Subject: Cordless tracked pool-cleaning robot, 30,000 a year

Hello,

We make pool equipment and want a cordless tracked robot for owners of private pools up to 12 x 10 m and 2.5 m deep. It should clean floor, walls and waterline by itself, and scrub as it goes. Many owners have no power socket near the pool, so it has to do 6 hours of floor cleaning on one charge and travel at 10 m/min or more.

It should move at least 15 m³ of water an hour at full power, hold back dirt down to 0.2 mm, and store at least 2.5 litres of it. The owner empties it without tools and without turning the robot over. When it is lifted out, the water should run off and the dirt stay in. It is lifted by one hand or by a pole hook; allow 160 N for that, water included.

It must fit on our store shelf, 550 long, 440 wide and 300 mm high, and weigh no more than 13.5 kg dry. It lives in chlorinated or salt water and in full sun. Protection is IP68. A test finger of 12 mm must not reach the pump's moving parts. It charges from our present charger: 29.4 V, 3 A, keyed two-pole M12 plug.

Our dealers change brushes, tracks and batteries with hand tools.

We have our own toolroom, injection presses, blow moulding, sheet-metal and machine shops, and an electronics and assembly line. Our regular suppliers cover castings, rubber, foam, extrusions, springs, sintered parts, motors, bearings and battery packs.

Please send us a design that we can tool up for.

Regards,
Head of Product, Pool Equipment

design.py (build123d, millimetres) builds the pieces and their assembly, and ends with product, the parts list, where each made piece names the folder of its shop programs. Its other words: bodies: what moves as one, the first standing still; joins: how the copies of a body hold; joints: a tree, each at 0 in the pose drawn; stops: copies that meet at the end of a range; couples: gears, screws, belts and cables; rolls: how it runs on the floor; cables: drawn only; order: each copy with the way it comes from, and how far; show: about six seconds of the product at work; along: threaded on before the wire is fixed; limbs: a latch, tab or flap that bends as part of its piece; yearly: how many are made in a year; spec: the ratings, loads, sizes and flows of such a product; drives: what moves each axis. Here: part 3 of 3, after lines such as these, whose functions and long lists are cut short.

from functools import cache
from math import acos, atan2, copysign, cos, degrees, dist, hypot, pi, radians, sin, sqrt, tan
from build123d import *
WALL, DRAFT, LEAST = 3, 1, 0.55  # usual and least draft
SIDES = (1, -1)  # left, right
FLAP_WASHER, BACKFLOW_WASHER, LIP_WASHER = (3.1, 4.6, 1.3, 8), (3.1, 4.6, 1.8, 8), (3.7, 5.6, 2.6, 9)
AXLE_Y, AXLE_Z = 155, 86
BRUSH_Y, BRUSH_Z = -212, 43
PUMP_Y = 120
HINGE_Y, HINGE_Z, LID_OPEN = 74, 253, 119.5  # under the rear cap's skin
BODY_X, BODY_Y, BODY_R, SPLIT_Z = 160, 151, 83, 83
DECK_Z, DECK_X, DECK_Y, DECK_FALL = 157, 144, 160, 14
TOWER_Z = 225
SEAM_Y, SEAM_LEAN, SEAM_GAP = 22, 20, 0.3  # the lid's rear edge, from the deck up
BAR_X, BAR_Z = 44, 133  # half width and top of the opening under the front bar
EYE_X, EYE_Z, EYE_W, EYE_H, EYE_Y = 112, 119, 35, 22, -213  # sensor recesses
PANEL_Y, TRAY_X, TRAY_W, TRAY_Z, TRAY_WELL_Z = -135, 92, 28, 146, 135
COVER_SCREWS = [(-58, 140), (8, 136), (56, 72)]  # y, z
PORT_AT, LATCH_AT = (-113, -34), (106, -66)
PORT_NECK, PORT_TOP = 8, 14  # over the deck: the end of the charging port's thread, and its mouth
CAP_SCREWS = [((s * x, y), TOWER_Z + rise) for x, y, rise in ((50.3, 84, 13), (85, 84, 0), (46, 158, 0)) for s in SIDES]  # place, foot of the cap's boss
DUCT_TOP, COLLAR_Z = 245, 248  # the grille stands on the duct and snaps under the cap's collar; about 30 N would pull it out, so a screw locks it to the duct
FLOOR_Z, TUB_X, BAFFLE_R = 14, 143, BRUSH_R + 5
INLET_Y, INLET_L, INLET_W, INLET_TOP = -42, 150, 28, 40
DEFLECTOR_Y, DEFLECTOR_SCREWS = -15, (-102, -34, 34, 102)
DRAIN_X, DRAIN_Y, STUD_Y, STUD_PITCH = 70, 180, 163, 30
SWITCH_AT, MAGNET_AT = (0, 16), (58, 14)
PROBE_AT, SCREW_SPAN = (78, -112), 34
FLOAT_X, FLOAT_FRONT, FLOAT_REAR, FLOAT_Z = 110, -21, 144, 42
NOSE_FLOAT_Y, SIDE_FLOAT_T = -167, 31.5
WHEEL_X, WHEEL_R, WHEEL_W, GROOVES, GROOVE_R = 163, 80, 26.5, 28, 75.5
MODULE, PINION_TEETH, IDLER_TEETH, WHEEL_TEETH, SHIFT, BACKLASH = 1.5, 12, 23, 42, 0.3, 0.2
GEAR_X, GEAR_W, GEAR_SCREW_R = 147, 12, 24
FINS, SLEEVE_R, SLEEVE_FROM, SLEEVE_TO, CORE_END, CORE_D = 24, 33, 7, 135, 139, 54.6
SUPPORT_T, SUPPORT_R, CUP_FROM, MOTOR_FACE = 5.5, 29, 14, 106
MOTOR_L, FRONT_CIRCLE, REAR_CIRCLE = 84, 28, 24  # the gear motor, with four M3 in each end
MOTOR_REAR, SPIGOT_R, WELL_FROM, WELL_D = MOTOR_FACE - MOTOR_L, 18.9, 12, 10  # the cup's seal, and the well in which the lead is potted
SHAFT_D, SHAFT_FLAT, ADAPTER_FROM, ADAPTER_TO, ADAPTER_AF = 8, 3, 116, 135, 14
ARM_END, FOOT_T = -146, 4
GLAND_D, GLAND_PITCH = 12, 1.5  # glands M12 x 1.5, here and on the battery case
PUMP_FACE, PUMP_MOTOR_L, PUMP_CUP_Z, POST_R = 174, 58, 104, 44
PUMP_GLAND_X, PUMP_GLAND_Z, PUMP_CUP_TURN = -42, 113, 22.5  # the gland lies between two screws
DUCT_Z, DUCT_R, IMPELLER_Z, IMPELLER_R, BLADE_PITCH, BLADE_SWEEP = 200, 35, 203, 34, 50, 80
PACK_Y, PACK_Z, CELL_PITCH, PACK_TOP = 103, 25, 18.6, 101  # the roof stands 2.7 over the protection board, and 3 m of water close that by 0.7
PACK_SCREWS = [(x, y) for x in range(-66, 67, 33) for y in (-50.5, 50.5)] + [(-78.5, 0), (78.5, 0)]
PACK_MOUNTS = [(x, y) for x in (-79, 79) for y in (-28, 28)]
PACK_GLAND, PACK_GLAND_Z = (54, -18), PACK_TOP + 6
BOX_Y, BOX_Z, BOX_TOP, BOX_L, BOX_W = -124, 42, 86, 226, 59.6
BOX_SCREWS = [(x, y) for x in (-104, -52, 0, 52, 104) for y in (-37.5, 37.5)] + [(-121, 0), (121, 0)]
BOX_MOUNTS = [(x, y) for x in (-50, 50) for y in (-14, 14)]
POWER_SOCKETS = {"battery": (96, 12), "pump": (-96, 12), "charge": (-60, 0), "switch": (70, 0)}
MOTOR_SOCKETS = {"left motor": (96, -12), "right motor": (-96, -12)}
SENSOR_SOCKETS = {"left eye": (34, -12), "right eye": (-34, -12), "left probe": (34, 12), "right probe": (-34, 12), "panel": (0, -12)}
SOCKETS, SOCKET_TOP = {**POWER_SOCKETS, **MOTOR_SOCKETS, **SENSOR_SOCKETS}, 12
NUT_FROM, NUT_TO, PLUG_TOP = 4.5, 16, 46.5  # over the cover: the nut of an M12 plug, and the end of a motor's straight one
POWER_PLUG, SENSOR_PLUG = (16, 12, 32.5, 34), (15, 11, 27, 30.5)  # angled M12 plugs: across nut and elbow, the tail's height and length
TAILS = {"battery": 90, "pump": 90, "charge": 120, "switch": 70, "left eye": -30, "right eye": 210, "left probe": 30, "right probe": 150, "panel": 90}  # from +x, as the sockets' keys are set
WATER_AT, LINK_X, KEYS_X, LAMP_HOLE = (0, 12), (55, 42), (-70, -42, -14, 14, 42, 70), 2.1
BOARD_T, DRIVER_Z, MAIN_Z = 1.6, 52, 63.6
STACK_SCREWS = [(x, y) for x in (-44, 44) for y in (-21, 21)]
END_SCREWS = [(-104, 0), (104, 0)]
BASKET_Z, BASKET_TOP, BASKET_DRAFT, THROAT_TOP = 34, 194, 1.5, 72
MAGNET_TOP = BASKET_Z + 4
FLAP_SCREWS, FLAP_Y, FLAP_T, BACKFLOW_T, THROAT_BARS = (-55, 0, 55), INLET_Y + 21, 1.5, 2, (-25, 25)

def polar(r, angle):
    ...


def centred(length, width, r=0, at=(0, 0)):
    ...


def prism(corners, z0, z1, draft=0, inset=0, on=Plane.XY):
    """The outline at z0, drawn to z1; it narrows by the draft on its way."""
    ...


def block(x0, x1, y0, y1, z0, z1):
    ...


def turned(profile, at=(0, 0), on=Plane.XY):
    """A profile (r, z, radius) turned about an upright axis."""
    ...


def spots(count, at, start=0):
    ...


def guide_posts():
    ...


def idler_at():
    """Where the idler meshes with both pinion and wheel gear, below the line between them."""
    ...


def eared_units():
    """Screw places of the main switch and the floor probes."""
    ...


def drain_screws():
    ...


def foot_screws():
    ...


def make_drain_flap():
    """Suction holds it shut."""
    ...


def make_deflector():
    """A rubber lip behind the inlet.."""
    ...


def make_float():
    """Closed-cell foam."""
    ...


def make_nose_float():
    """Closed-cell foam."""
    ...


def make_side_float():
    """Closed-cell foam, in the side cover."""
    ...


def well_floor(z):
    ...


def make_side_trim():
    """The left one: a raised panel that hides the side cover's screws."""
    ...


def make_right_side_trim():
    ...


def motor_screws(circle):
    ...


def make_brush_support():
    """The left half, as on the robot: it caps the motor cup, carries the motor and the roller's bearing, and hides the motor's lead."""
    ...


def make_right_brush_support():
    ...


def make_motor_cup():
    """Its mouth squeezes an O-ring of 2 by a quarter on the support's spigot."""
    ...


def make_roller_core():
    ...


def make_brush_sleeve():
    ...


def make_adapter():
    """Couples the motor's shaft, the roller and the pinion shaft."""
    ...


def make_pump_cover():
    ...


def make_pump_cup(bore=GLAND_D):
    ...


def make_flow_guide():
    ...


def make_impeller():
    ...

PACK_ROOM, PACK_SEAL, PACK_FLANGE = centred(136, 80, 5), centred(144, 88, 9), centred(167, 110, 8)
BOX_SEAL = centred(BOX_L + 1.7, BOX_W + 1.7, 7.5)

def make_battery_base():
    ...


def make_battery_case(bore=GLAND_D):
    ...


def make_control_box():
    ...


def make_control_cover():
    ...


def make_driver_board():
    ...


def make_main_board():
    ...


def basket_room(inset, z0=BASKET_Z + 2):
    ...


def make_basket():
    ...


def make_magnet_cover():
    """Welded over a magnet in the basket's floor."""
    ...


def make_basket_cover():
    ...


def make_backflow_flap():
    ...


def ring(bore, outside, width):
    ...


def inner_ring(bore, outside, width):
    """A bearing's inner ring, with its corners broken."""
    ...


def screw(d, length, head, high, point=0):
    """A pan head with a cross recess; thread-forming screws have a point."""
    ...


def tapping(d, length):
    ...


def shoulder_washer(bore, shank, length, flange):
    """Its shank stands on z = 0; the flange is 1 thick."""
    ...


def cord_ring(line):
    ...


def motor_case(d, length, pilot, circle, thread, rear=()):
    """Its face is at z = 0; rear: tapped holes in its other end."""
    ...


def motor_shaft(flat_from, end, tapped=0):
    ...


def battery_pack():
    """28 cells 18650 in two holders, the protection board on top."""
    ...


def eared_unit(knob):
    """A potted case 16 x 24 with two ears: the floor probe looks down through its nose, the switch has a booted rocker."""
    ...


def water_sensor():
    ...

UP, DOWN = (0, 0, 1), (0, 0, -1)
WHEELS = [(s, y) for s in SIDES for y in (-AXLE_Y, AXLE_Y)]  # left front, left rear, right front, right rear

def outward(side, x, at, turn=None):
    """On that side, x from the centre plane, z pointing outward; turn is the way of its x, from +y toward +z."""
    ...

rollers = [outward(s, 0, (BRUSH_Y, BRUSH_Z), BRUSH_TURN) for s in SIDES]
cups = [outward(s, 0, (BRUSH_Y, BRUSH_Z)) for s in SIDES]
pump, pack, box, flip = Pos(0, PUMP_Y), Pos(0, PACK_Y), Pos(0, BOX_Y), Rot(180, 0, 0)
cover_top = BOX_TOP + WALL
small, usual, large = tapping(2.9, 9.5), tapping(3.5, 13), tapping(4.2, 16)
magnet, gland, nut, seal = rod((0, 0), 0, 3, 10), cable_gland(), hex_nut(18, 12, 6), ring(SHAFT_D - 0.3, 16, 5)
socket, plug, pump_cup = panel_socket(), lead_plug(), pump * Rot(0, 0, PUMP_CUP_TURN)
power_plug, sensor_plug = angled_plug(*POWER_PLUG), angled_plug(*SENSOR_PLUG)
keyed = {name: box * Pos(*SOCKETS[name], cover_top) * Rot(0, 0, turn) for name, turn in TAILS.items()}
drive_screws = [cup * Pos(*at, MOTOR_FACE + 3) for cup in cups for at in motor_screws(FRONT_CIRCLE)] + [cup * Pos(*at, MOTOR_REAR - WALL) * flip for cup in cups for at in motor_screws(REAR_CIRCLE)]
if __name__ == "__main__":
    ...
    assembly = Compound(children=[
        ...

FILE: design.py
        *[outward(s, well_floor(z) + 2.5, (y, z)) * large for s in SIDES for y, z in COVER_SCREWS],  # Side cover screw
        Pos() * make_side_trim(),  # Left side trim-1
        Pos() * make_right_side_trim(),  # Right side trim-1
        Pos() * make_brush_support(),  # Left brush support-1
        Pos() * make_right_brush_support(),  # Right brush support-1
        *[Pos(*at, FLOOR_Z - FOOT_T) * flip * usual for at in foot_screws()],  # Foot screw
        *[cup * turned([(2.25, WELL_FROM), (WELL_D / 2 + 0.08, WELL_FROM), (WELL_D / 2 - 0.02, MOTOR_REAR - 1.5), (2.25, MOTOR_REAR - 1.5)]) for cup in cups],  # Motor potting
        *[cup * Pos(0, 0, CUP_FROM + 1.9) * Torus(19.75, 1) for cup in cups],  # Motor O-ring
        *[cup * make_motor_cup() for cup in cups],  # Motor cup
        *[cup * Pos(0, 0, MOTOR_FACE) * motor_case(36, MOTOR_L, 18, FRONT_CIRCLE, 3, motor_screws(REAR_CIRCLE)) for cup in cups],  # Drive motor
        *[roller * Pos(0, 0, MOTOR_FACE) * motor_shaft(ADAPTER_FROM - MOTOR_FACE, 19.5) for roller in rollers],  # Drive motor shaft
        *[place * ring(3.05, 7.5, 1) for place in drive_screws],  # Drive screw seal
        *[place * Pos(0, 0, 1) * screw(3, 8, 5.6, 2.4) for place in drive_screws],  # Drive motor screw
        *[cup * Pos(0, 0, MOTOR_FACE + 3) * seal for cup in cups],  # Drive seal
        *[cup * Pos(0, 0, SLEEVE_FROM) * inner_ring(40, 43.5, 7) for cup in cups],  # Roller bearing inner
        *[roller * Pos(0, 0, SLEEVE_FROM) * ring(43.6, 52, 7) for roller in rollers],  # Roller bearing outer
        *[roller * make_adapter() for roller in rollers],  # Adapter
        *[roller * make_roller_core() for roller in rollers],  # Roller core
        *[roller * make_brush_sleeve() for roller in rollers],  # Brush sleeve
        pump * make_flow_guide(),  # Flow guide-1
        *[Pos(*at, TOWER_Z) * usual for at in guide_posts()],  # Guide screw
        pump * make_pump_cover(),  # Pump cover-1
        *[Pos(*at, PUMP_FACE) * flip * usual for at in guide_posts()],  # Pump screw
        pump_cup * make_pump_cup(),  # Pump cup-1
        *[pump * Pos(*at, PUMP_FACE + 3.5) * usual for at in spots(4, (POST_R, 0))],  # Pump cup screw
        pump * Pos(0, 0, PUMP_FACE - 0.5) * Torus(35, 1),  # Pump O-ring-1
        pump_cup * outward(-1, -PUMP_GLAND_X, (0, PUMP_GLAND_Z), 90) * gland,  # Gland-1
        pump * Pos(0, 0, PUMP_FACE) * motor_case(57, PUMP_MOTOR_L, 22, 38, 4),  # Pump motor-1
        pump * Pos(0, 0, PUMP_FACE) * motor_shaft(IMPELLER_Z - PUMP_FACE, IMPELLER_Z + 10.9 - PUMP_FACE, 4),  # Pump motor shaft-1
        *[pump * Pos(*at, PUMP_FACE + 3.5) * ring(4.05, 7, 1) for at in motor_screws(38)],  # Pump screw seal
        *[pump * Pos(*at, PUMP_FACE + 4.5) * screw(4, 10, 8, 3.1) for at in motor_screws(38)],  # Pump motor screw
        *[pump * Pos(0, 0, PUMP_FACE + z) * seal for z in (3, 8)],  # Pump seal
        pump * make_impeller(),  # Impeller-1
        pump * Pos(0, 0, IMPELLER_Z + 14) * screw(4, 10, 8, 3.1),  # Impeller screw-1
        pack * make_battery_base(),  # Battery base-1
        pack * make_battery_case(),  # Battery case-1
        pack * Pos(0, 0, PACK_Z) * battery_pack(),  # Battery pack-1
        pack * Pos(0, 0, PACK_Z - 0.5) * cord_ring(PACK_SEAL),  # Battery O-ring-1
        *[pack * Pos(0, y, PACK_Z + 67) * prism(centred(110, 8), 0, 8) for y in (-34.5, 34.5)],  # Battery pad
        pack * Pos(*PACK_GLAND, PACK_GLAND_Z) * gland,  # Gland-2
        *[pack * Pos(*at, PACK_Z - 4) * flip * usual for at in PACK_SCREWS],  # Battery case screw
        *[pack * Pos(*at, PACK_Z - 7) * flip * tapping(3.5, 19) for at in PACK_MOUNTS],  # Battery screw
        box * make_control_box(),  # Control box-1
        box * make_control_cover(),  # Control cover-1
        box * Pos(0, 0, BOX_TOP - 0.5) * cord_ring(BOX_SEAL),  # Control O-ring-1
        *[box * Pos(*at, cover_top) * usual for at in BOX_SCREWS],  # Control cover screw
        *[box * Pos(*at, BOX_Z - 13) * flip * usual for at in BOX_MOUNTS],  # Control box screw
        *[keyed[name] * socket for name in POWER_SOCKETS],  # Power socket
        *[box * Pos(*at, cover_top) * socket for at in MOTOR_SOCKETS.values()],  # Motor socket
        *[keyed[name] * socket for name in SENSOR_SOCKETS],  # Sensor socket
        *[keyed[name] * power_plug for name in POWER_SOCKETS],  # Power plug
        *[box * Pos(*at, cover_top) * plug for at in MOTOR_SOCKETS.values()],  # Motor plug
        *[keyed[name] * sensor_plug for name in SENSOR_SOCKETS],  # Sensor plug
        *[box * Pos(*at, BOX_TOP - 6) * nut for at in (*SOCKETS.values(), WATER_AT)],  # Socket nut
        box * Pos(*WATER_AT, cover_top) * water_sensor(),  # Water sensor-1
        box * Pos(0, 0, DRIVER_Z) * make_driver_board(),  # Driver board-1
        box * Pos(0, 0, MAIN_Z) * make_main_board(),  # Main board-1
        *[box * Pos(*at, DRIVER_Z + BOARD_T) * ring(3.2, 6, MAIN_Z - DRIVER_Z - BOARD_T) for at in STACK_SCREWS],  # Board spacer
        *[box * Pos(*at, MAIN_Z + BOARD_T) * tapping(2.9, 19) for at in STACK_SCREWS],  # Stack screw
        *[box * Pos(*at, DRIVER_Z + BOARD_T) * small for at in END_SCREWS],  # Board screw
        Pos(*SWITCH_AT, FLOOR_Z + WALL) * eared_unit(True),  # Main switch-1
        *[Pos(s * PROBE_AT[0], PROBE_AT[1], FLOOR_Z + WALL) * eared_unit(False) for s in SIDES],  # Floor probe
        *[Pos(*at, 26.5) * small for at in eared_units()],  # Unit screw
        *[Pos(s * DRAIN_X, STUD_Y, FLOOR_Z - FLAP_T) * make_drain_flap() for s in SIDES],  # Drain flap
        *[Pos(*at, FLOOR_Z) * flip * shoulder_washer(*FLAP_WASHER) for at in drain_screws()],  # Drain flap washer
        *[Pos(*at, FLOOR_Z - FLAP_WASHER[2] - 1) * flip * small for at in drain_screws()],  # Drain flap screw
        Pos(0, DEFLECTOR_Y, FLOOR_Z) * make_deflector(),  # Deflector-1
        *[Pos(x, DEFLECTOR_Y, FLOOR_Z) * flip * shoulder_washer(*LIP_WASHER) for x in DEFLECTOR_SCREWS],  # Deflector washer
        *[Pos(x, DEFLECTOR_Y, FLOOR_Z - LIP_WASHER[2] - 1) * flip * usual for x in DEFLECTOR_SCREWS],  # Deflector screw
        *[outward(s, TUB_X - 4, ((FLOAT_FRONT + FLOAT_REAR) / 2, (FLOAT_Z + DECK_Z - WALL - 0.3) / 2)) * flip * make_float() for s in SIDES],  # Float
        Pos() * make_nose_float(),  # Nose float-1
        *[Location(Plane.YZ.offset(x)) * make_side_float() for x in (BODY_X + 0.2, -BODY_X - 0.2 - SIDE_FLOAT_T)],  # Side float
        Pos() * make_basket(),  # Basket-1
        Pos() * (basket_room(2.02, BASKET_Z + 7) - basket_room(2.35, BASKET_Z + 7) - block(-120, 120, -120, 120, BASKET_TOP - 6, 200)),  # Mesh-1
        Pos() * make_basket_cover(),  # Basket cover-1
        Pos(0, FLAP_Y, THROAT_TOP) * make_backflow_flap(),  # Backflow flap-1
        *[Pos(x, FLAP_Y, THROAT_TOP) * shoulder_washer(*BACKFLOW_WASHER) for x in FLAP_SCREWS],  # Backflow washer
        *[Pos(x, FLAP_Y, THROAT_TOP + BACKFLOW_WASHER[2] + 1) * small for x in FLAP_SCREWS],  # Backflow screw
        *[Pos(s * MAGNET_AT[0], MAGNET_AT[1], MAGNET_TOP - 3) * magnet for s in SIDES],  # Basket magnet
        *[Pos(s * MAGNET_AT[0], MAGNET_AT[1], MAGNET_TOP) * make_magnet_cover() for s in SIDES],  # Magnet cover
        *[Pos(s * MAGNET_AT[0], MAGNET_AT[1], BASKET_Z - 3) * magnet for s in SIDES],  # Floor magnet
    ])


# ---------------------------------------------------------------- Product

def made(folder, material, finish, **more):
    return {"folder": folder, "material": material, "finish": finish, **more}


def bought(name, finish="stainless steel", material=None, grams=None, **more):
    return {"bought": name, "finish": finish, **({"material": material} if material else {}), **({"grams": grams} if grams else {}), **more}


def each(piece, last, first=1):
    return [f"{piece}-{k}" for k in range(first, last + 1)]


def share(piece, count, k):
    """The k-th group of count copies."""
    return each(piece, count * (k + 1), count * k + 1)


def put(copies, way=None, travel=30, **more):
    return {"put": [copies] if isinstance(copies, str) else copies, **({"from": way, "travel": travel} if way else {}), **more}


def tapped(d, pitch, places, z0, z1):
    return [{"male": False, "d": d, "pitch": pitch, "from": [*at, z0], "to": [*at, z1]} for at in places]


def male(z1, z0=0, d=12, pitch=1.5):
    return [{"male": True, "d": d, "pitch": pitch, "from": [0, 0, z0], "to": [0, 0, z1]}]


WHITE, BLACK, GREY, DARK, RUBBER = "#f4f4f4 plastic", "#141416 plastic", "#c4c4c4 plastic", "#444446 plastic", "black rubber"
STEEL, HANDS = "stainless steel 316", ("left", "right")
DRIVE_MOTOR = "brushless gear motor 36 mm, 24 V 13 W (36 W peak), 50:1, 78 rpm, Hall sensors"
PUMP_MOTOR = "brushless motor 57 mm, 24 V 95 W (240 W peak), 2800 rpm, sensorless"
BEARINGS = {"Wheel": ("6002, 15 x 32 x 9", 2.5, 6.5), "Roller": ("6808, 40 x 52 x 7", 2.5, 6)}  # size, and grams of each half; they run wet, and nothing in them rusts in chlorine or salt
CONNECTORS = {"Power": "L-coded, 4 poles, 63 V 16 A", "Motor": "A-coded, 8 poles, 30 V 2 A", "Sensor": "A-coded, 4 poles"}

# The metric screws come with a locking patch; glands, sockets, plugs, water sensor and charging port with an O-ring under their flange
SCREWS = {"TAPPING 2.9x9.5": ["Skirt screw", "Board screw", "Unit screw", "Drain flap screw", "Backflow screw", "Grille screw"],
          "TAPPING 3.5x13": ["Sensor screw", "Rear cap screw", "Disc screw", "Gear screw", "Gear cover screw", "Foot screw", "Guide screw", "Pump screw",
                             "Pump cup screw", "Battery case screw", "Control cover screw", "Control box screw", "Deflector screw"],
          "TAPPING 4.2x16": ["Body screw", "Side cover screw"], "TAPPING 3.5x19": ["Battery screw"], "TAPPING 2.9x19": ["Stack screw"],
          "ISO7380 M6x16": ["Axle screw"], "ISO7380 M6x12": ["Wheel screw"], "ISO7045 M3x8": ["Drive motor screw"], "ISO7045 M4x10": ["Pump motor screw", "Impeller screw"],
          "ISO2338 6x20": ["Idler pin"], "ISO4035 M12x1.5": ["Socket nut", "Port nut"]}

pieces = {
    "Chassis": made("chassis", "ASA", WHITE), "Body": made("body", "ASA", WHITE),
    "Panel face": made("panel_face", "PC", BLACK),  # smoked: each lamp shows as a spot at its key
    "Sensor case": made("sensor_case", "PC", WHITE), "Sensor window": made("sensor_window", "PC", "#38383c plastic"),
    "Lid": made("lid", "PC-ABS", BLACK), "Lid skirt": made("lid_skirt", "PC-ABS", BLACK), "Stripe": made("stripe", "PC", "#f7941d plastic"),
    "Rear cap": made("rear_cap", "PC-ABS", BLACK), "Grille": made("grille", "ASA", BLACK),
    "Stub axle": made("stub_axle", STEEL, "stainless steel"), "Wheel": made("wheel", "acetal (POM)", DARK),
    "Wheel disc": made("wheel_disc", "ASA", GREY), "Wheel cap": made("wheel_cap", "ASA", DARK), "Track": made("track", "TPU", "#3c3c3e rubber"),
    "Wheel gear": made("wheel_gear", "acetal (POM)", WHITE), "Idler": made("idler", "acetal (POM)", WHITE), "Pinion shaft": made("pinion_shaft", STEEL, "stainless steel"),
    "Left gear cover": made("gear_cover_left", "acetal (POM)", DARK), "Right gear cover": made("gear_cover_right", "acetal (POM)", DARK),
    "Left side cover": made("side_cover_left", "ASA", GREY), "Right side cover": made("side_cover_right", "ASA", GREY),
    "Left side trim": made("side_trim_left", "ASA", DARK), "Right side trim": made("side_trim_right", "ASA", DARK),
    "Left brush support": made("brush_support_left", "PBT-GF30", BLACK), "Right brush support": made("brush_support_right", "PBT-GF30", BLACK),
    "Motor cup": made("motor_cup", "acetal (POM)", DARK), "Adapter": made("adapter", "sintered stainless steel", "stainless steel"),
    "Roller core": made("roller_core", "acetal (POM)", BLACK), "Brush sleeve": made("brush_sleeve", "rubber EPDM", "#222224 rubber"),
    "Flow guide": made("flow_guide", "ABS", BLACK), "Impeller": made("impeller", "PP-GF30", DARK),
    "Pump cover": made("pump_cover", "PP-GF30", DARK),
    "Pump cup": made("pump_cup", "PP-GF30", DARK, threads=[{"male": False, "d": GLAND_D, "pitch": GLAND_PITCH, "from": [PUMP_GLAND_X, 0, PUMP_GLAND_Z], "to": [-30, 0, PUMP_GLAND_Z]}]),
    "Battery base": made("battery_base", "PC-ABS V0", DARK), "Battery case": made("battery_case", "PC-ABS V0", DARK, threads=tapped(GLAND_D, GLAND_PITCH, [PACK_GLAND], PACK_GLAND_Z, PACK_TOP - WALL)),
    "Control box": made("control_box", "PC-ABS V0", DARK), "Control cover": made("control_cover", "PC-ABS V0", DARK),
    "Driver board": made("driver_board", "FR4", "green plastic"), "Main board": made("main_board", "FR4", "green plastic"), "Key board": made("key_board", "FR4", "green plastic"),
    "Drain flap": made("drain_flap", "silicone", "#8a8c90 rubber"), "Backflow flap": made("backflow_flap", "silicone", "#8a8c90 rubber"),
    "Deflector": made("deflector", "rubber EPDM", RUBBER),
    **{piece: made(piece.lower().replace(" ", "_"), "foam", "#3a3a3c plastic") for piece in ("Float", "Side float", "Nose float", "Lid float")},
    "Basket": made("basket", "PP", "#9a9da2 plastic"), "Basket cover": made("basket_cover", "PP", "#9a9da2 plastic"), "Magnet cover": made("magnet_cover", "PP", "#9a9da2 plastic"),
    **{piece: bought(name, material=STEEL) for name, group in SCREWS.items() for piece in group},
    **{piece: bought("washer ISO 7093, 6.4 x 18 x 1.6", material=STEEL) for piece in ("Axle washer", "Wheel washer")},
    **{piece: bought("MAGNET 10x3", "black paint") for piece in ("Lid magnet", "Deck magnet", "Basket magnet", "Floor magnet")},  # epoxy-coated
    "Drain flap washer": bought("nylon shoulder washer 3.1 x 4.6 x 1.3, flange 8", BLACK, "PA6"), "Backflow washer": bought("nylon shoulder washer 3.1 x 4.6 x 1.8, flange 8", BLACK, "PA6"),
    "Deflector washer": bought("nylon shoulder washer 3.7 x 5.6 x 2.6, flange 9", BLACK, "PA6"),
    "Drive screw seal": bought("bonded sealing washer M3, 7.5 x 1, with FKM lip", material=STEEL), "Pump screw seal": bought("bonded sealing washer M4, 7 x 1, with FKM lip", material=STEEL),
    **{f"{place} bearing {half}": bought(f"plastic ball bearing {size}, acetal rings, glass balls", WHITE, "acetal (POM)", grams)
       for place, (size, *halves) in BEARINGS.items() for half, grams in zip(("inner", "outer"), halves)},
    **{f"Front bearing {half}": bought("ball bearing 6002, 15 x 32 x 9, rings and balls of stainless steel 316", material=STEEL, grams=grams) for half, grams in (("inner", 9), ("outer", 19))},
    "Pinion bush": bought("flanged plastic plain bearing ISO 3547, 8 x 10 x 5.5, flange 15 x 1, for use under water", DARK, "acetal (POM)"),
    "Drive motor": bought(DRIVE_MOTOR, "steel", "steel", 490, threads=tapped(3, 0.5, motor_screws(FRONT_CIRCLE), 0, -7) + tapped(3, 0.5, motor_screws(REAR_CIRCLE), -MOTOR_L, 7 - MOTOR_L)),
    "Drive motor shaft": bought(DRIVE_MOTOR, material=STEEL),
    "Pump motor": bought(PUMP_MOTOR, "black paint", "steel", 780, threads=tapped(4, 0.7, motor_screws(38), 0, -7)),
    "Pump motor shaft": bought(PUMP_MOTOR, material=STEEL, threads=tapped(4, 0.7, [(0, 0)], IMPELLER_Z + 10.9 - PUMP_FACE, IMPELLER_Z + 1.9 - PUMP_FACE)),
    **{piece: bought("lip seal 8 x 16 x 5 FKM", RUBBER, "rubber FKM") for piece in ("Drive seal", "Pump seal")},
    "Pump O-ring": bought("ORING 68x2", RUBBER, "rubber EPDM"), "Motor O-ring": bought("ORING 37.5x2", RUBBER, "rubber EPDM"),
    "Battery O-ring": bought("O-ring 140 x 2 EPDM", RUBBER, "rubber EPDM"), "Control O-ring": bought("O-ring 177 x 2 EPDM", RUBBER, "rubber EPDM"),
    "Panel bush": bought("cable grommet for 4 mm cable, potted", RUBBER, "rubber EPDM"),
    **{f"{piece} potting": bought("polyurethane potting resin", BLACK, "TPU") for piece in ("Panel", "Motor")},
    **{f"{kind} socket": bought(f"panel socket M12, {poles}, IP68, with flying leads", BLACK, "PA6", threads=male(-10) + male(NUT_FROM, SOCKET_TOP, pitch=1)) for kind, poles in CONNECTORS.items()},
    **{f"{kind} plug": bought(f"plug M12, {form}, {poles}, IP68, moulded on its lead", BLACK, "PA6", threads=tapped(12, 1, [(0, 0)], NUT_FROM, SOCKET_TOP))
       for (kind, poles), form in zip(CONNECTORS.items(), ("angled", "straight", "angled"))},
    "Battery pad": bought("self-adhesive EPDM sponge rubber strip 8 x 8, 110 long", RUBBER, "rubber EPDM", 2),
    "Gland": bought("GLAND M12", "#8a8c90 plastic", "PA6"),
    "Battery pack": bought("lithium-ion battery pack 7S4P 18650, 25.2 V 10.4 Ah, with protection board and thermistor", "#2f6fb5 plastic", "PVC", 1420),
    "Board spacer": bought("nylon spacer 3.2 x 6 x 10", WHITE, "PA6"),
    "Infrared module": bought("infrared distance sensor, potted, 3.3 V", BLACK, "PC", 14), "Floor probe": bought("infrared floor sensor, potted, 3.3 V", BLACK, "PC", 12),
    "Water sensor": bought("water sensor M12 with two stainless electrodes", DARK, "PC", 8, threads=male(-11)),
    "Main switch": bought("rocker switch with boot, IP68, 30 V 16 A", BLACK, "PC", 18),
    "Charging port": bought("keyed charging socket M12, rear mounting, IP68, 2 poles, 30 V 5 A", BLACK, "PA6", 10, threads=male(PORT_NECK, -WALL)),
    "Port cap": bought("silicone sealing cap for M12 socket", "#f7941d rubber", "silicone"),
    "Mesh": bought("filter mesh 180 um, PP", "#eeeeea plastic", "PP", 8),
}


def wheel_bearings(half, k):
    """The front wheels bear the force of their gears, and run on steel; the rear ones run on plastic."""
    return share(f"{'Wheel' if k % 2 else 'Front'} bearing {half}", 2, k // 2)


def wheel_body(k):
    gear = [f"Wheel gear-{k // 2 + 1}", *share("Gear screw", 3, k // 2)] if k % 2 == 0 else []
    return [f"Wheel-{k + 1}", f"Wheel disc-{k + 1}", f"Wheel cap-{k + 1}", *share("Disc screw", 3, k), *wheel_bearings("outer", k), *gear]


WHEEL_NAMES = [f"{hand} {end} wheel" for hand in HANDS for end in ("front", "rear")]
bodies = {
    "frame": ["Chassis-1"],
    **{name: wheel_body(k) for k, name in enumerate(WHEEL_NAMES)},
    **{f"{hand} idler": [f"Idler-{n}"] for n, hand in enumerate(HANDS, 1)},
    **{f"{hand} brush": [f"{piece}-{n}" for piece in ("Roller core", "Brush sleeve", "Adapter", "Drive motor shaft", "Pinion shaft", "Roller bearing outer")] for n, hand in enumerate(HANDS, 1)},
    "impeller": ["Impeller-1", "Pump motor shaft-1", "Impeller screw-1"],
    "lid": ["Lid-1", "Lid skirt-1", "Stripe-1", "Lid float-1", *each("Skirt screw", 4), *each("Lid magnet", 2)],
    "basket": ["Basket-1", "Mesh-1", "Basket cover-1", "Backflow flap-1", *each("Backflow washer", 3), *each("Backflow screw", 3), *each("Basket magnet", 2), *each("Magnet cover", 2)],
}

# Glue is a waterproof adhesive, and the potting resin's own bond
joins = [["Panel face-1", "Body-1", "glue"], ["Key board-1", "Panel face-1", "glue"], ["Panel bush-1", "Body-1", "glue"], ["Stripe-1", "Lid-1", "glue"],
         ["Port cap-1", "Charging port-1", "press"], ["Lid float-1", "Lid-1", "glue"], ["Panel potting-1", "Body-1", "glue"],
         ["Mesh-1", "Basket-1", "weld"], ["Basket cover-1", "Basket-1", "snap"], ["Grille-1", "Rear cap-1", "snap"], *([seal, "Pump cover-1", "press"] for seal in each("Pump seal", 2))]
for n, hand in enumerate(("Left", "Right"), 1):
    joins += [[f"{a}-{n}", b if b[-1].isdigit() else f"{b}-{n}", how] for a, b, how in (
        ("Sensor window", "Sensor case", "weld"), ("Infrared module", "Sensor case", "glue"), ("Lid magnet", "Lid skirt-1", "glue"), ("Deck magnet", "Body-1", "glue"),
        ("Magnet cover", "Basket-1", "weld"), ("Floor magnet", "Chassis-1", "glue"), ("Motor potting", f"{hand} brush support-1", "glue"), ("Battery pad", "Battery pack-1", "glue"),
        ("Drive seal", "Motor cup", "press"), ("Roller bearing outer", "Roller core", "press"), ("Brush sleeve", "Roller core", "press"), ("Adapter", "Roller core", "press"), ("Pinion bush", "Chassis-1", "press"))]
    joins.append([f"{hand} side trim-1", f"{hand} side cover-1", "snap"])
for k in range(4):
    joins += [[f"Wheel cap-{k + 1}", f"Wheel disc-{k + 1}", "snap"], *([bearing, f"Wheel-{k + 1}", "press"] for bearing in wheel_bearings("outer", k))]


def hinge(name, at, axis=(1, 0, 0), **more):
    return {"name": name, "type": "hinge", "on": "frame", "moves": name, "at": list(at), "axis": list(axis), **more}


joints = [*(hinge(name, (s * WHEEL_X, y, AXLE_Z)) for name, (s, y) in zip(WHEEL_NAMES, WHEELS)),
          *(hinge(f"{hand} idler", (s * GEAR_X, *idler_at())) for hand, s in zip(HANDS, SIDES)),
          *(hinge(f"{hand} brush", (s * MOTOR_FACE, BRUSH_Y, BRUSH_Z)) for hand, s in zip(HANDS, SIDES)),
          hinge("impeller", (0, PUMP_Y, IMPELLER_Z), UP),
          # Magnets hold lid and basket, and so does the pump's suction on the lid, whose float lies over the basket's handle
          hinge("lid", (0, HINGE_Y, HINGE_Z), (-1, 0, 0), range=[0, LID_OPEN], holds_by="hand"),
          {"name": "basket", "type": "slide", "on": "frame", "moves": "basket", "at": [0, INLET_Y, BASKET_Z], "axis": [0, 0, 1], "range": [0, 240], "comes_out": True, "after": {"lid": LID_OPEN}, "holds_by": "hand"}]

couples = []
for k, hand in enumerate(HANDS):
    couples += [{"follows": f"{hand} idler", "drive": f"{hand} front wheel", "ratio": -WHEEL_TEETH / IDLER_TEETH, "between": [f"Idler-{k + 1}", f"Wheel gear-{k + 1}"]},
                {"follows": f"{hand} brush", "drive": f"{hand} idler", "ratio": -IDLER_TEETH / PINION_TEETH, "between": [f"Pinion shaft-{k + 1}", f"Idler-{k + 1}"]},
                {"follows": f"{hand} rear wheel", "drive": f"{hand} front wheel", "between": [f"Wheel-{2 * k + 2}", f"Wheel-{2 * k + 1}"], "belt": f"Track-{k + 1}"}]

# The electrics
# VBAT: battery pack, 25.2 V (29.4 V full), 13 A peak, by the main switch and a 15 A fuse on the driver board. The switch cuts all drives and the charging port.
# Charge: port, 29.4 V 3 A, by a 5 A fuse and a diode. 5 V: converter on the driver board, 1 A, for the gate drivers and the main board. 3.3 V: a regulator on each board, and a switched one for the Hall sensors.
# The panel's power key stops the drives and puts bridges, sensors and controllers to sleep: about 1.5 mA from the pack, which keeps the timer going and lets it charge.
# Pump motor (4.5 A, 10 A peak): three half bridges with shunts on the driver board, cut off at the peak current and after 5 s over the rated one; lead of 3 x 1 mm2.
# Drive motors (0.7 A, 1.6 A peak): one three-phase bridge with a shunt each on the driver board, cut off likewise; leads of 3 x 0.35 mm2 and five Hall cores. No brakes.
# Nose sensors, floor probes, water sensor and key board: inputs of the main board, four cores each. The gyroscope is on the main board; a flat lead of five cores, whose plugs fit nowhere else, links the two boards.
# Every lead ends in a keyed plug on the control box's cover, whose sockets are plugged to the boards before the box is shut.
# Poles of the power plugs and sockets: battery and charge 1 (+) and 3 (-), switch 2 and 4, pump 1, 2 and 4; the others are left open, so that a plug in the wrong socket reverses no supply.
# The leads that come from the body are 250 longer than drawn and tied in a loop, so that they are plugged with the body laid aside
X, Y = (1, 0, 0), (0, 1, 0)
MAIN_PLUG, DRIVER_PLUG = MAIN_Z + BOARD_T + 6, DRIVER_Z + BOARD_T + 11


def lead(d, *way):
    return {"d": d, "finish": RUBBER, "through": [["frame", list(at), list(heading)] for at, heading in way]}


def cable(d, socket, *way):
    """A lead along way, then into its plug."""
    x, y = SOCKETS[socket]
    if socket in MOTOR_SOCKETS:
        return lead(d, *way, ((x, BOX_Y + y, BOX_TOP + WALL + PLUG_TOP), DOWN))
    high, tail = (POWER_PLUG if socket in POWER_SOCKETS else SENSOR_PLUG)[2:]
    dx, dy = polar(tail, TAILS[socket])
    return lead(d, *way, ((x + dx, BOX_Y + y + dy, BOX_TOP + WALL + high), (*polar(-1, TAILS[socket]), 0)))


def from_pump(r):
    """A point on the axis of the pump's gland, and the way out."""
    return (*(a + b for a, b in zip((0, PUMP_Y), polar(-r, PUMP_CUP_TURN))), PUMP_GLAND_Z), (*polar(-1, PUMP_CUP_TURN), 0)


# From each socket to its board
cables = [lead(3, ((x, BOX_Y + y, BOX_TOP - 7), DOWN), ((x, BOX_Y + y, MAIN_PLUG if name in SENSOR_SOCKETS else DRIVER_PLUG), DOWN)) for name, (x, y) in SOCKETS.items()]
for hand, s in zip(HANDS, SIDES):
    out, inward, lane = (s, 0, 0), (-s, 0, 0), 2.6 * s
    cables += [
        cable(4.5, f"{hand} motor", ((s * MOTOR_REAR, BRUSH_Y, BRUSH_Z), inward), ((s * (WELL_FROM + 2), BRUSH_Y, BRUSH_Z), inward), ((0, BRUSH_Y + 15, BRUSH_Z - 4 + lane), (0, 1, -0.25)), ((0, -150, 26 + lane), (0, 1, -0.2)),
              ((0, -139, 25 + lane), Y), ((s * 15, BOX_Y, 25), out), ((s * 50, BOX_Y, 30), (s, 0, 0.25)), ((s * 80, BOX_Y - 6, 35), (s, -0.3, 0)), ((s * 112, BOX_Y - 12, 35), out),
              ((s * 128, BOX_Y - 12, 51), UP), ((s * 128, BOX_Y - 12, 134), UP), ((s * 111, BOX_Y - 12, 150), inward)),
        cable(3.5, f"{hand} eye", ((s * EYE_X, EYE_Y + 17, EYE_Z), Y), ((s * 99, -174, 118), (-s, 0.6, 0))),
        cable(3.5, f"{hand} probe", ((s * (PROBE_AT[0] + 8), PROBE_AT[1], 22), out), ((s * 114, BOX_Y + 12, 22), out), ((s * 130, BOX_Y + 12, 38), UP), ((s * 130, BOX_Y + 12, 92), UP),
              ((s * 116, -103, 109), (-s, 0.6, 0)), ((s * 84, -92, 110), inward))]
cables += [
    cable(6.5, "battery", ((PACK_GLAND[0], PACK_Y + PACK_GLAND[1], PACK_Z + 67), UP), ((PACK_GLAND[0], PACK_Y + PACK_GLAND[1], PACK_GLAND_Z + 23), UP), ((76, 81, 152), (1, -0.35, 0)),
          ((103, 46, 143), (0, -1, -0.3)), ((103, -10, 130), (0, -1, -0.2)), ((103, -40, 125), (0, -1, -0.15))),
    cable(6, "pump", from_pump(20), from_pump(23 - PUMP_GLAND_X), ((-103, 44, 126), (0, -1, 0)), ((-103, -40, 121), (0, -1, 0))),
    cable(5, "charge", ((*PORT_AT, DECK_Z - 13), DOWN), ((-105, -48, 128), (0.6, -1, 0)), ((-94, -66, 129), (0.6, -1, 0))),
    cable(6, "switch", ((SWITCH_AT[0] + 8, SWITCH_AT[1], 22), X), ((56, -1, 23), (1, -0.1, 0)), ((70, -2, 23), (1, -0.1, 0)), ((90, -22, 24), (0, -1, 0)), ((95, -55, 24), (0.3, -1, 0)),
          ((101, -75, 44), UP), ((88.5, -73, 101), UP)),
    cable(4, "panel", ((0, PANEL_Y, DECK_Z - BOARD_T - 4.3), DOWN), ((0, PANEL_Y, TRAY_WELL_Z - 1.5), DOWN), ((13, PANEL_Y, 120.5), X), ((26, -122, 124), (0, 1, 0.2)),
          ((26, -105, 123), (0, 1, -0.25)), ((13, -92, 118), (-1, 0, -0.2))),
    lead(2, ((WATER_AT[0], BOX_Y + WATER_AT[1], BOX_TOP - 8), DOWN), ((WATER_AT[0], BOX_Y + WATER_AT[1], MAIN_PLUG), DOWN)),
    lead(1.2, ((LINK_X[0], BOX_Y, DRIVER_Z + BOARD_T + 6), UP), ((LINK_X[0], BOX_Y, MAIN_PLUG), UP), ((sum(LINK_X) / 2, BOX_Y, MAIN_PLUG + 6.5), (-1, 0, 0)), ((LINK_X[1], BOX_Y, MAIN_PLUG), DOWN)),
]


def brush_steps(k, hand, out):
    n, back = k + 1, (-out[0], 0, 0)
    return [{"group": f"{hand} motor cup", "steps": [put(f"Motor cup-{n}"), put([f"Drive motor-{n}", f"Drive motor shaft-{n}"], back, 115), put(share("Drive screw seal", 4, k), out),
                                                     put(share("Drive motor screw", 4, k), out), put(f"Drive seal-{n}", out)]},
            {"group": f"{hand} roller", "steps": [put(f"Roller core-{n}"), put(f"Adapter-{n}", back, 135), put(f"Brush sleeve-{n}", out, 135)]},
            {"group": f"{hand} brush drive", "steps": [put(f"{hand.title()} brush support-1"), put([f"Roller bearing inner-{n}", f"Roller bearing outer-{n}"], out), put(f"Motor O-ring-{n}", out),
                                                       put(f"@{hand} motor cup", out), put(share("Drive screw seal", 4, k + 2), back), put(share("Drive motor screw", 4, k + 2), back),
                                                       put(f"Motor potting-{n}", in_place="poured"), put(f"@{hand} roller", out, 130)]}]


def connectors(half):
    return [copy for kind, group in zip(CONNECTORS, (POWER_SOCKETS, MOTOR_SOCKETS, SENSOR_SOCKETS)) for copy in each(f"{kind} {half}", len(group))]


def wheel_steps(k, out):
    n, back = k + 1, (-out[0], 0, 0)
    gear = [put(f"Wheel gear-{k // 2 + 1}", back), put(share("Gear screw", 3, k // 2), out)] if k % 2 == 0 else []
    bearings = [put(rings, way) for *rings, way in zip(wheel_bearings("inner", k), wheel_bearings("outer", k), (back, out))]
    return [{"group": WHEEL_NAMES[k], "steps": [put(f"Wheel-{n}"), *bearings, *gear]}, put(f"@{WHEEL_NAMES[k]}", out, 45), put(f"Wheel washer-{n}", out), put(f"Wheel screw-{n}", out)]


order = [put("Chassis-1"), put(["Main switch-1", *each("Floor probe", 2), *each("Floor magnet", 2)], UP, 150), put(each("Unit screw", 6), UP, 150),
         put(["Deflector-1", *each("Drain flap", 2)], DOWN), put(each("Deflector washer", 4) + each("Drain flap washer", 6), DOWN), put(each("Deflector screw", 4) + each("Drain flap screw", 6), DOWN)]
for k, (hand, s) in enumerate(zip(HANDS, SIDES)):
    out, back, n = (s, 0, 0), (-s, 0, 0), k + 1
    order += [put(share("Stub axle", 2, k), out), put(share("Axle washer", 2, k), back), put(share("Axle screw", 2, k), back),
              *brush_steps(k, hand, out), put(f"@{hand} brush drive", DOWN, 100),
              put(f"Pinion bush-{n}", out), put([f"Pinion shaft-{n}", f"Idler pin-{n}"], out, 40), put(f"Idler-{n}", out),
              put(f"{hand.title()} gear cover-1", out), put(share("Gear cover screw", 2, k), out), put(share("Foot screw", 2, k), DOWN)]
order += [
    {"group": "battery", "steps": [put("Battery base-1"), put(["Battery O-ring-1", "Battery pack-1"], UP), put(each("Battery pad", 2), UP), put("Battery case-1", UP, 80), put("Gland-2", UP),
                                   put(each("Battery case screw", len(PACK_SCREWS)), DOWN)]},
    put("@battery", UP, 150), put(each("Battery screw", 4), DOWN),
    {"group": "cover", "steps": [put("Control cover-1"), put([*connectors("socket"), "Water sensor-1"], UP), put(each("Socket nut", len(SOCKETS) + 1), DOWN)]},
    {"group": "control", "steps": [put("Control box-1"), put("Driver board-1", UP, 45), put(each("Board screw", 2) + each("Board spacer", 4), UP, 45), put("Main board-1", UP), put(each("Stack screw", 4), UP, 45),
                                   put("Control O-ring-1", UP), put("@cover", UP), put(each("Control cover screw", len(BOX_SCREWS)), UP)]},
    put("@control", UP, 130), put(each("Control box screw", 4), DOWN), put([*each("Float", 2), "Nose float-1"], UP, 120),
    {"group": "basket", "steps": [put("Basket-1"), put(each("Basket magnet", 2), UP, 165), put(each("Magnet cover", 2), UP, 165), put("Mesh-1", UP, 160),
                                  put("Backflow flap-1", UP, 130), put(each("Backflow washer", 3), UP, 130), put(each("Backflow screw", 3), UP, 135), put("Basket cover-1", UP)]},
    {"group": "pump", "steps": [put("Pump cover-1"), put(["Pump motor-1", "Pump motor shaft-1"], DOWN, 50), put(each("Pump screw seal", 4), UP), put(each("Pump motor screw", 4), UP),
                                put("Pump seal-1", UP, 45), put("Pump seal-2", UP, 45), put("Pump O-ring-1", DOWN, 70), put("Pump cup-1", DOWN, 70), put(each("Pump cup screw", 4), UP), put("Gland-1", from_pump(0)[1]),
                                put("Impeller-1", UP), put("Impeller screw-1", UP), put("Flow guide-1", UP, 50), put(each("Pump screw", 4), DOWN, 80)]},
    {"group": "lid", "steps": [put("Lid-1"), put("Stripe-1", UP), put("Lid float-1", DOWN, 90), put("Lid skirt-1", DOWN, 90), put(each("Skirt screw", 4) + each("Lid magnet", 2), DOWN, 80)]},
    *({"group": f"{hand} eye", "steps": [put(f"Sensor case-{n}"), put(f"Sensor window-{n}", Y), put(f"Infrared module-{n}", Y)]} for n, hand in enumerate(HANDS, 1)),
    {"group": "panel", "steps": [put("Panel face-1"), put("Key board-1", DOWN)]},
    {"group": "top", "steps": [put("Body-1"), *(put(f"@{hand} eye", path=[[0, 22, 0], [0, 0, -60]]) for hand in HANDS), put(each("Sensor screw", 2), DOWN, 60), put(each("Deck magnet", 2), UP), put("Panel bush-1", DOWN, 70), put("Panel potting-1", in_place="poured"),
                               put("@pump", DOWN, 180), put(each("Guide screw", 4), UP), put("Charging port-1", DOWN, 90), put("Port nut-1", UP), put("Port cap-1", UP), put("@panel", UP),
                               put("@lid", UP, 100), put("Rear cap-1", (0, *polar(1, 90 - SEAM_LEAN)), 50), put(each("Rear cap screw", len(CAP_SCREWS)), DOWN, 150), put("Grille-1", UP), put("Grille screw-1", UP)]},
    put(connectors("plug"), UP), put("@basket", UP, 140), put("@top", UP, 150)]
for k, (hand, s) in enumerate(zip(HANDS, SIDES)):
    out = (s, 0, 0)
    order += [put(share("Body screw", 2, k), out), *wheel_steps(2 * k, out), *wheel_steps(2 * k + 1, out), put(f"Track-{k + 1}", out, 40),
              {"group": f"{hand} side cover", "steps": [put(f"{hand.title()} side cover-1"), put(f"Side float-{k + 1}", (-s, 0, 0), 40)]},
              put(share("Wheel disc", 2, k), out, 45), put(f"@{hand} side cover", out, 45), put(share("Disc screw", 6, k) + share("Side cover screw", 3, k), out, 55),
              put([*share("Wheel cap", 2, k), f"{hand.title()} side trim-1"], out)]

product = {
    "name": "Cordless tracked pool robot", "yearly": 30000, "pieces": pieces, "bodies": bodies, "joins": joins, "joints": joints, "couples": couples,
    "stops": [{"joint": "lid", "at": 0, "between": ["Lid skirt-1", "Body-1"]}, {"joint": "lid", "at": LID_OPEN, "between": ["Lid-1", "Rear cap-1"]},
              {"joint": "basket", "at": 0, "between": ["Basket-1", "Chassis-1"]}],
    "drives": [*({"joint": f"{hand} front wheel", "by": [f"Drive motor-{n}", f"Drive motor shaft-{n}"], "rated": 3.8, "peak": 10, "speed": 134} for n, hand in enumerate(HANDS, 1)),
               {"joint": "impeller", "by": ["Pump motor-1", "Pump motor shaft-1"], "rated": 0.32, "peak": 0.8, "speed": 16800}],
    "cables": cables, "order": order,
    "limbs": [{"name": "backflow flap", "of": "Backflow flap-1", "box": [[-84, -46, -1], [84, -5, 3]], "at": [0, FLAP_Y - 5, THROAT_TOP + BACKFLOW_T], "axis": [-1, 0, 0], "range": [0, 40]}],
    "rolls": {"along": [0, -1, 0], "wheels": []},  # it runs on its tracks, and no wheel touches the floor
    "show": [{"move": {"impeller": 360, "backflow flap": 40}, "seconds": 0.4},
             {"move": {"impeller": 2520, "left front wheel": 360, "right front wheel": 360, "roll": round(2 * pi * AXLE_Z)}, "seconds": 2.7, "steady": True},
             {"move": {"lid": LID_OPEN, "backflow flap": 0}, "seconds": 1}, {"move": {"basket": 170}, "seconds": 0.9}, {"move": {"basket": 0}, "seconds": 0.6}, {"move": {"lid": 0}, "seconds": 0.6}],
    "spec": {"size": [395, 495, 265], "grams": 12000, "volts": 25.2, "watts": 44, "ip": 68, "run_hours": 6,  # mean watts on the floor; 110 at most
             "loads": [{"on": "Body-1", "newtons": 160, "way": [0, -1, 0], "at": [0, -BODY_Y - sqrt((BODY_R - WALL) ** 2 - (BAR_Z - 6 - SPLIT_Z) ** 2), BAR_Z - 6]}],  # lifted by its grip, with the basket full of water
             "flows": [{"of": "water", "bar": 0.11, "in": [0, INLET_Y, FLOOR_Z + 5], "out": [13, PUMP_Y + 5, DUCT_TOP + 2], "open": {"backflow flap": 40}, "bore": 20}]},
}
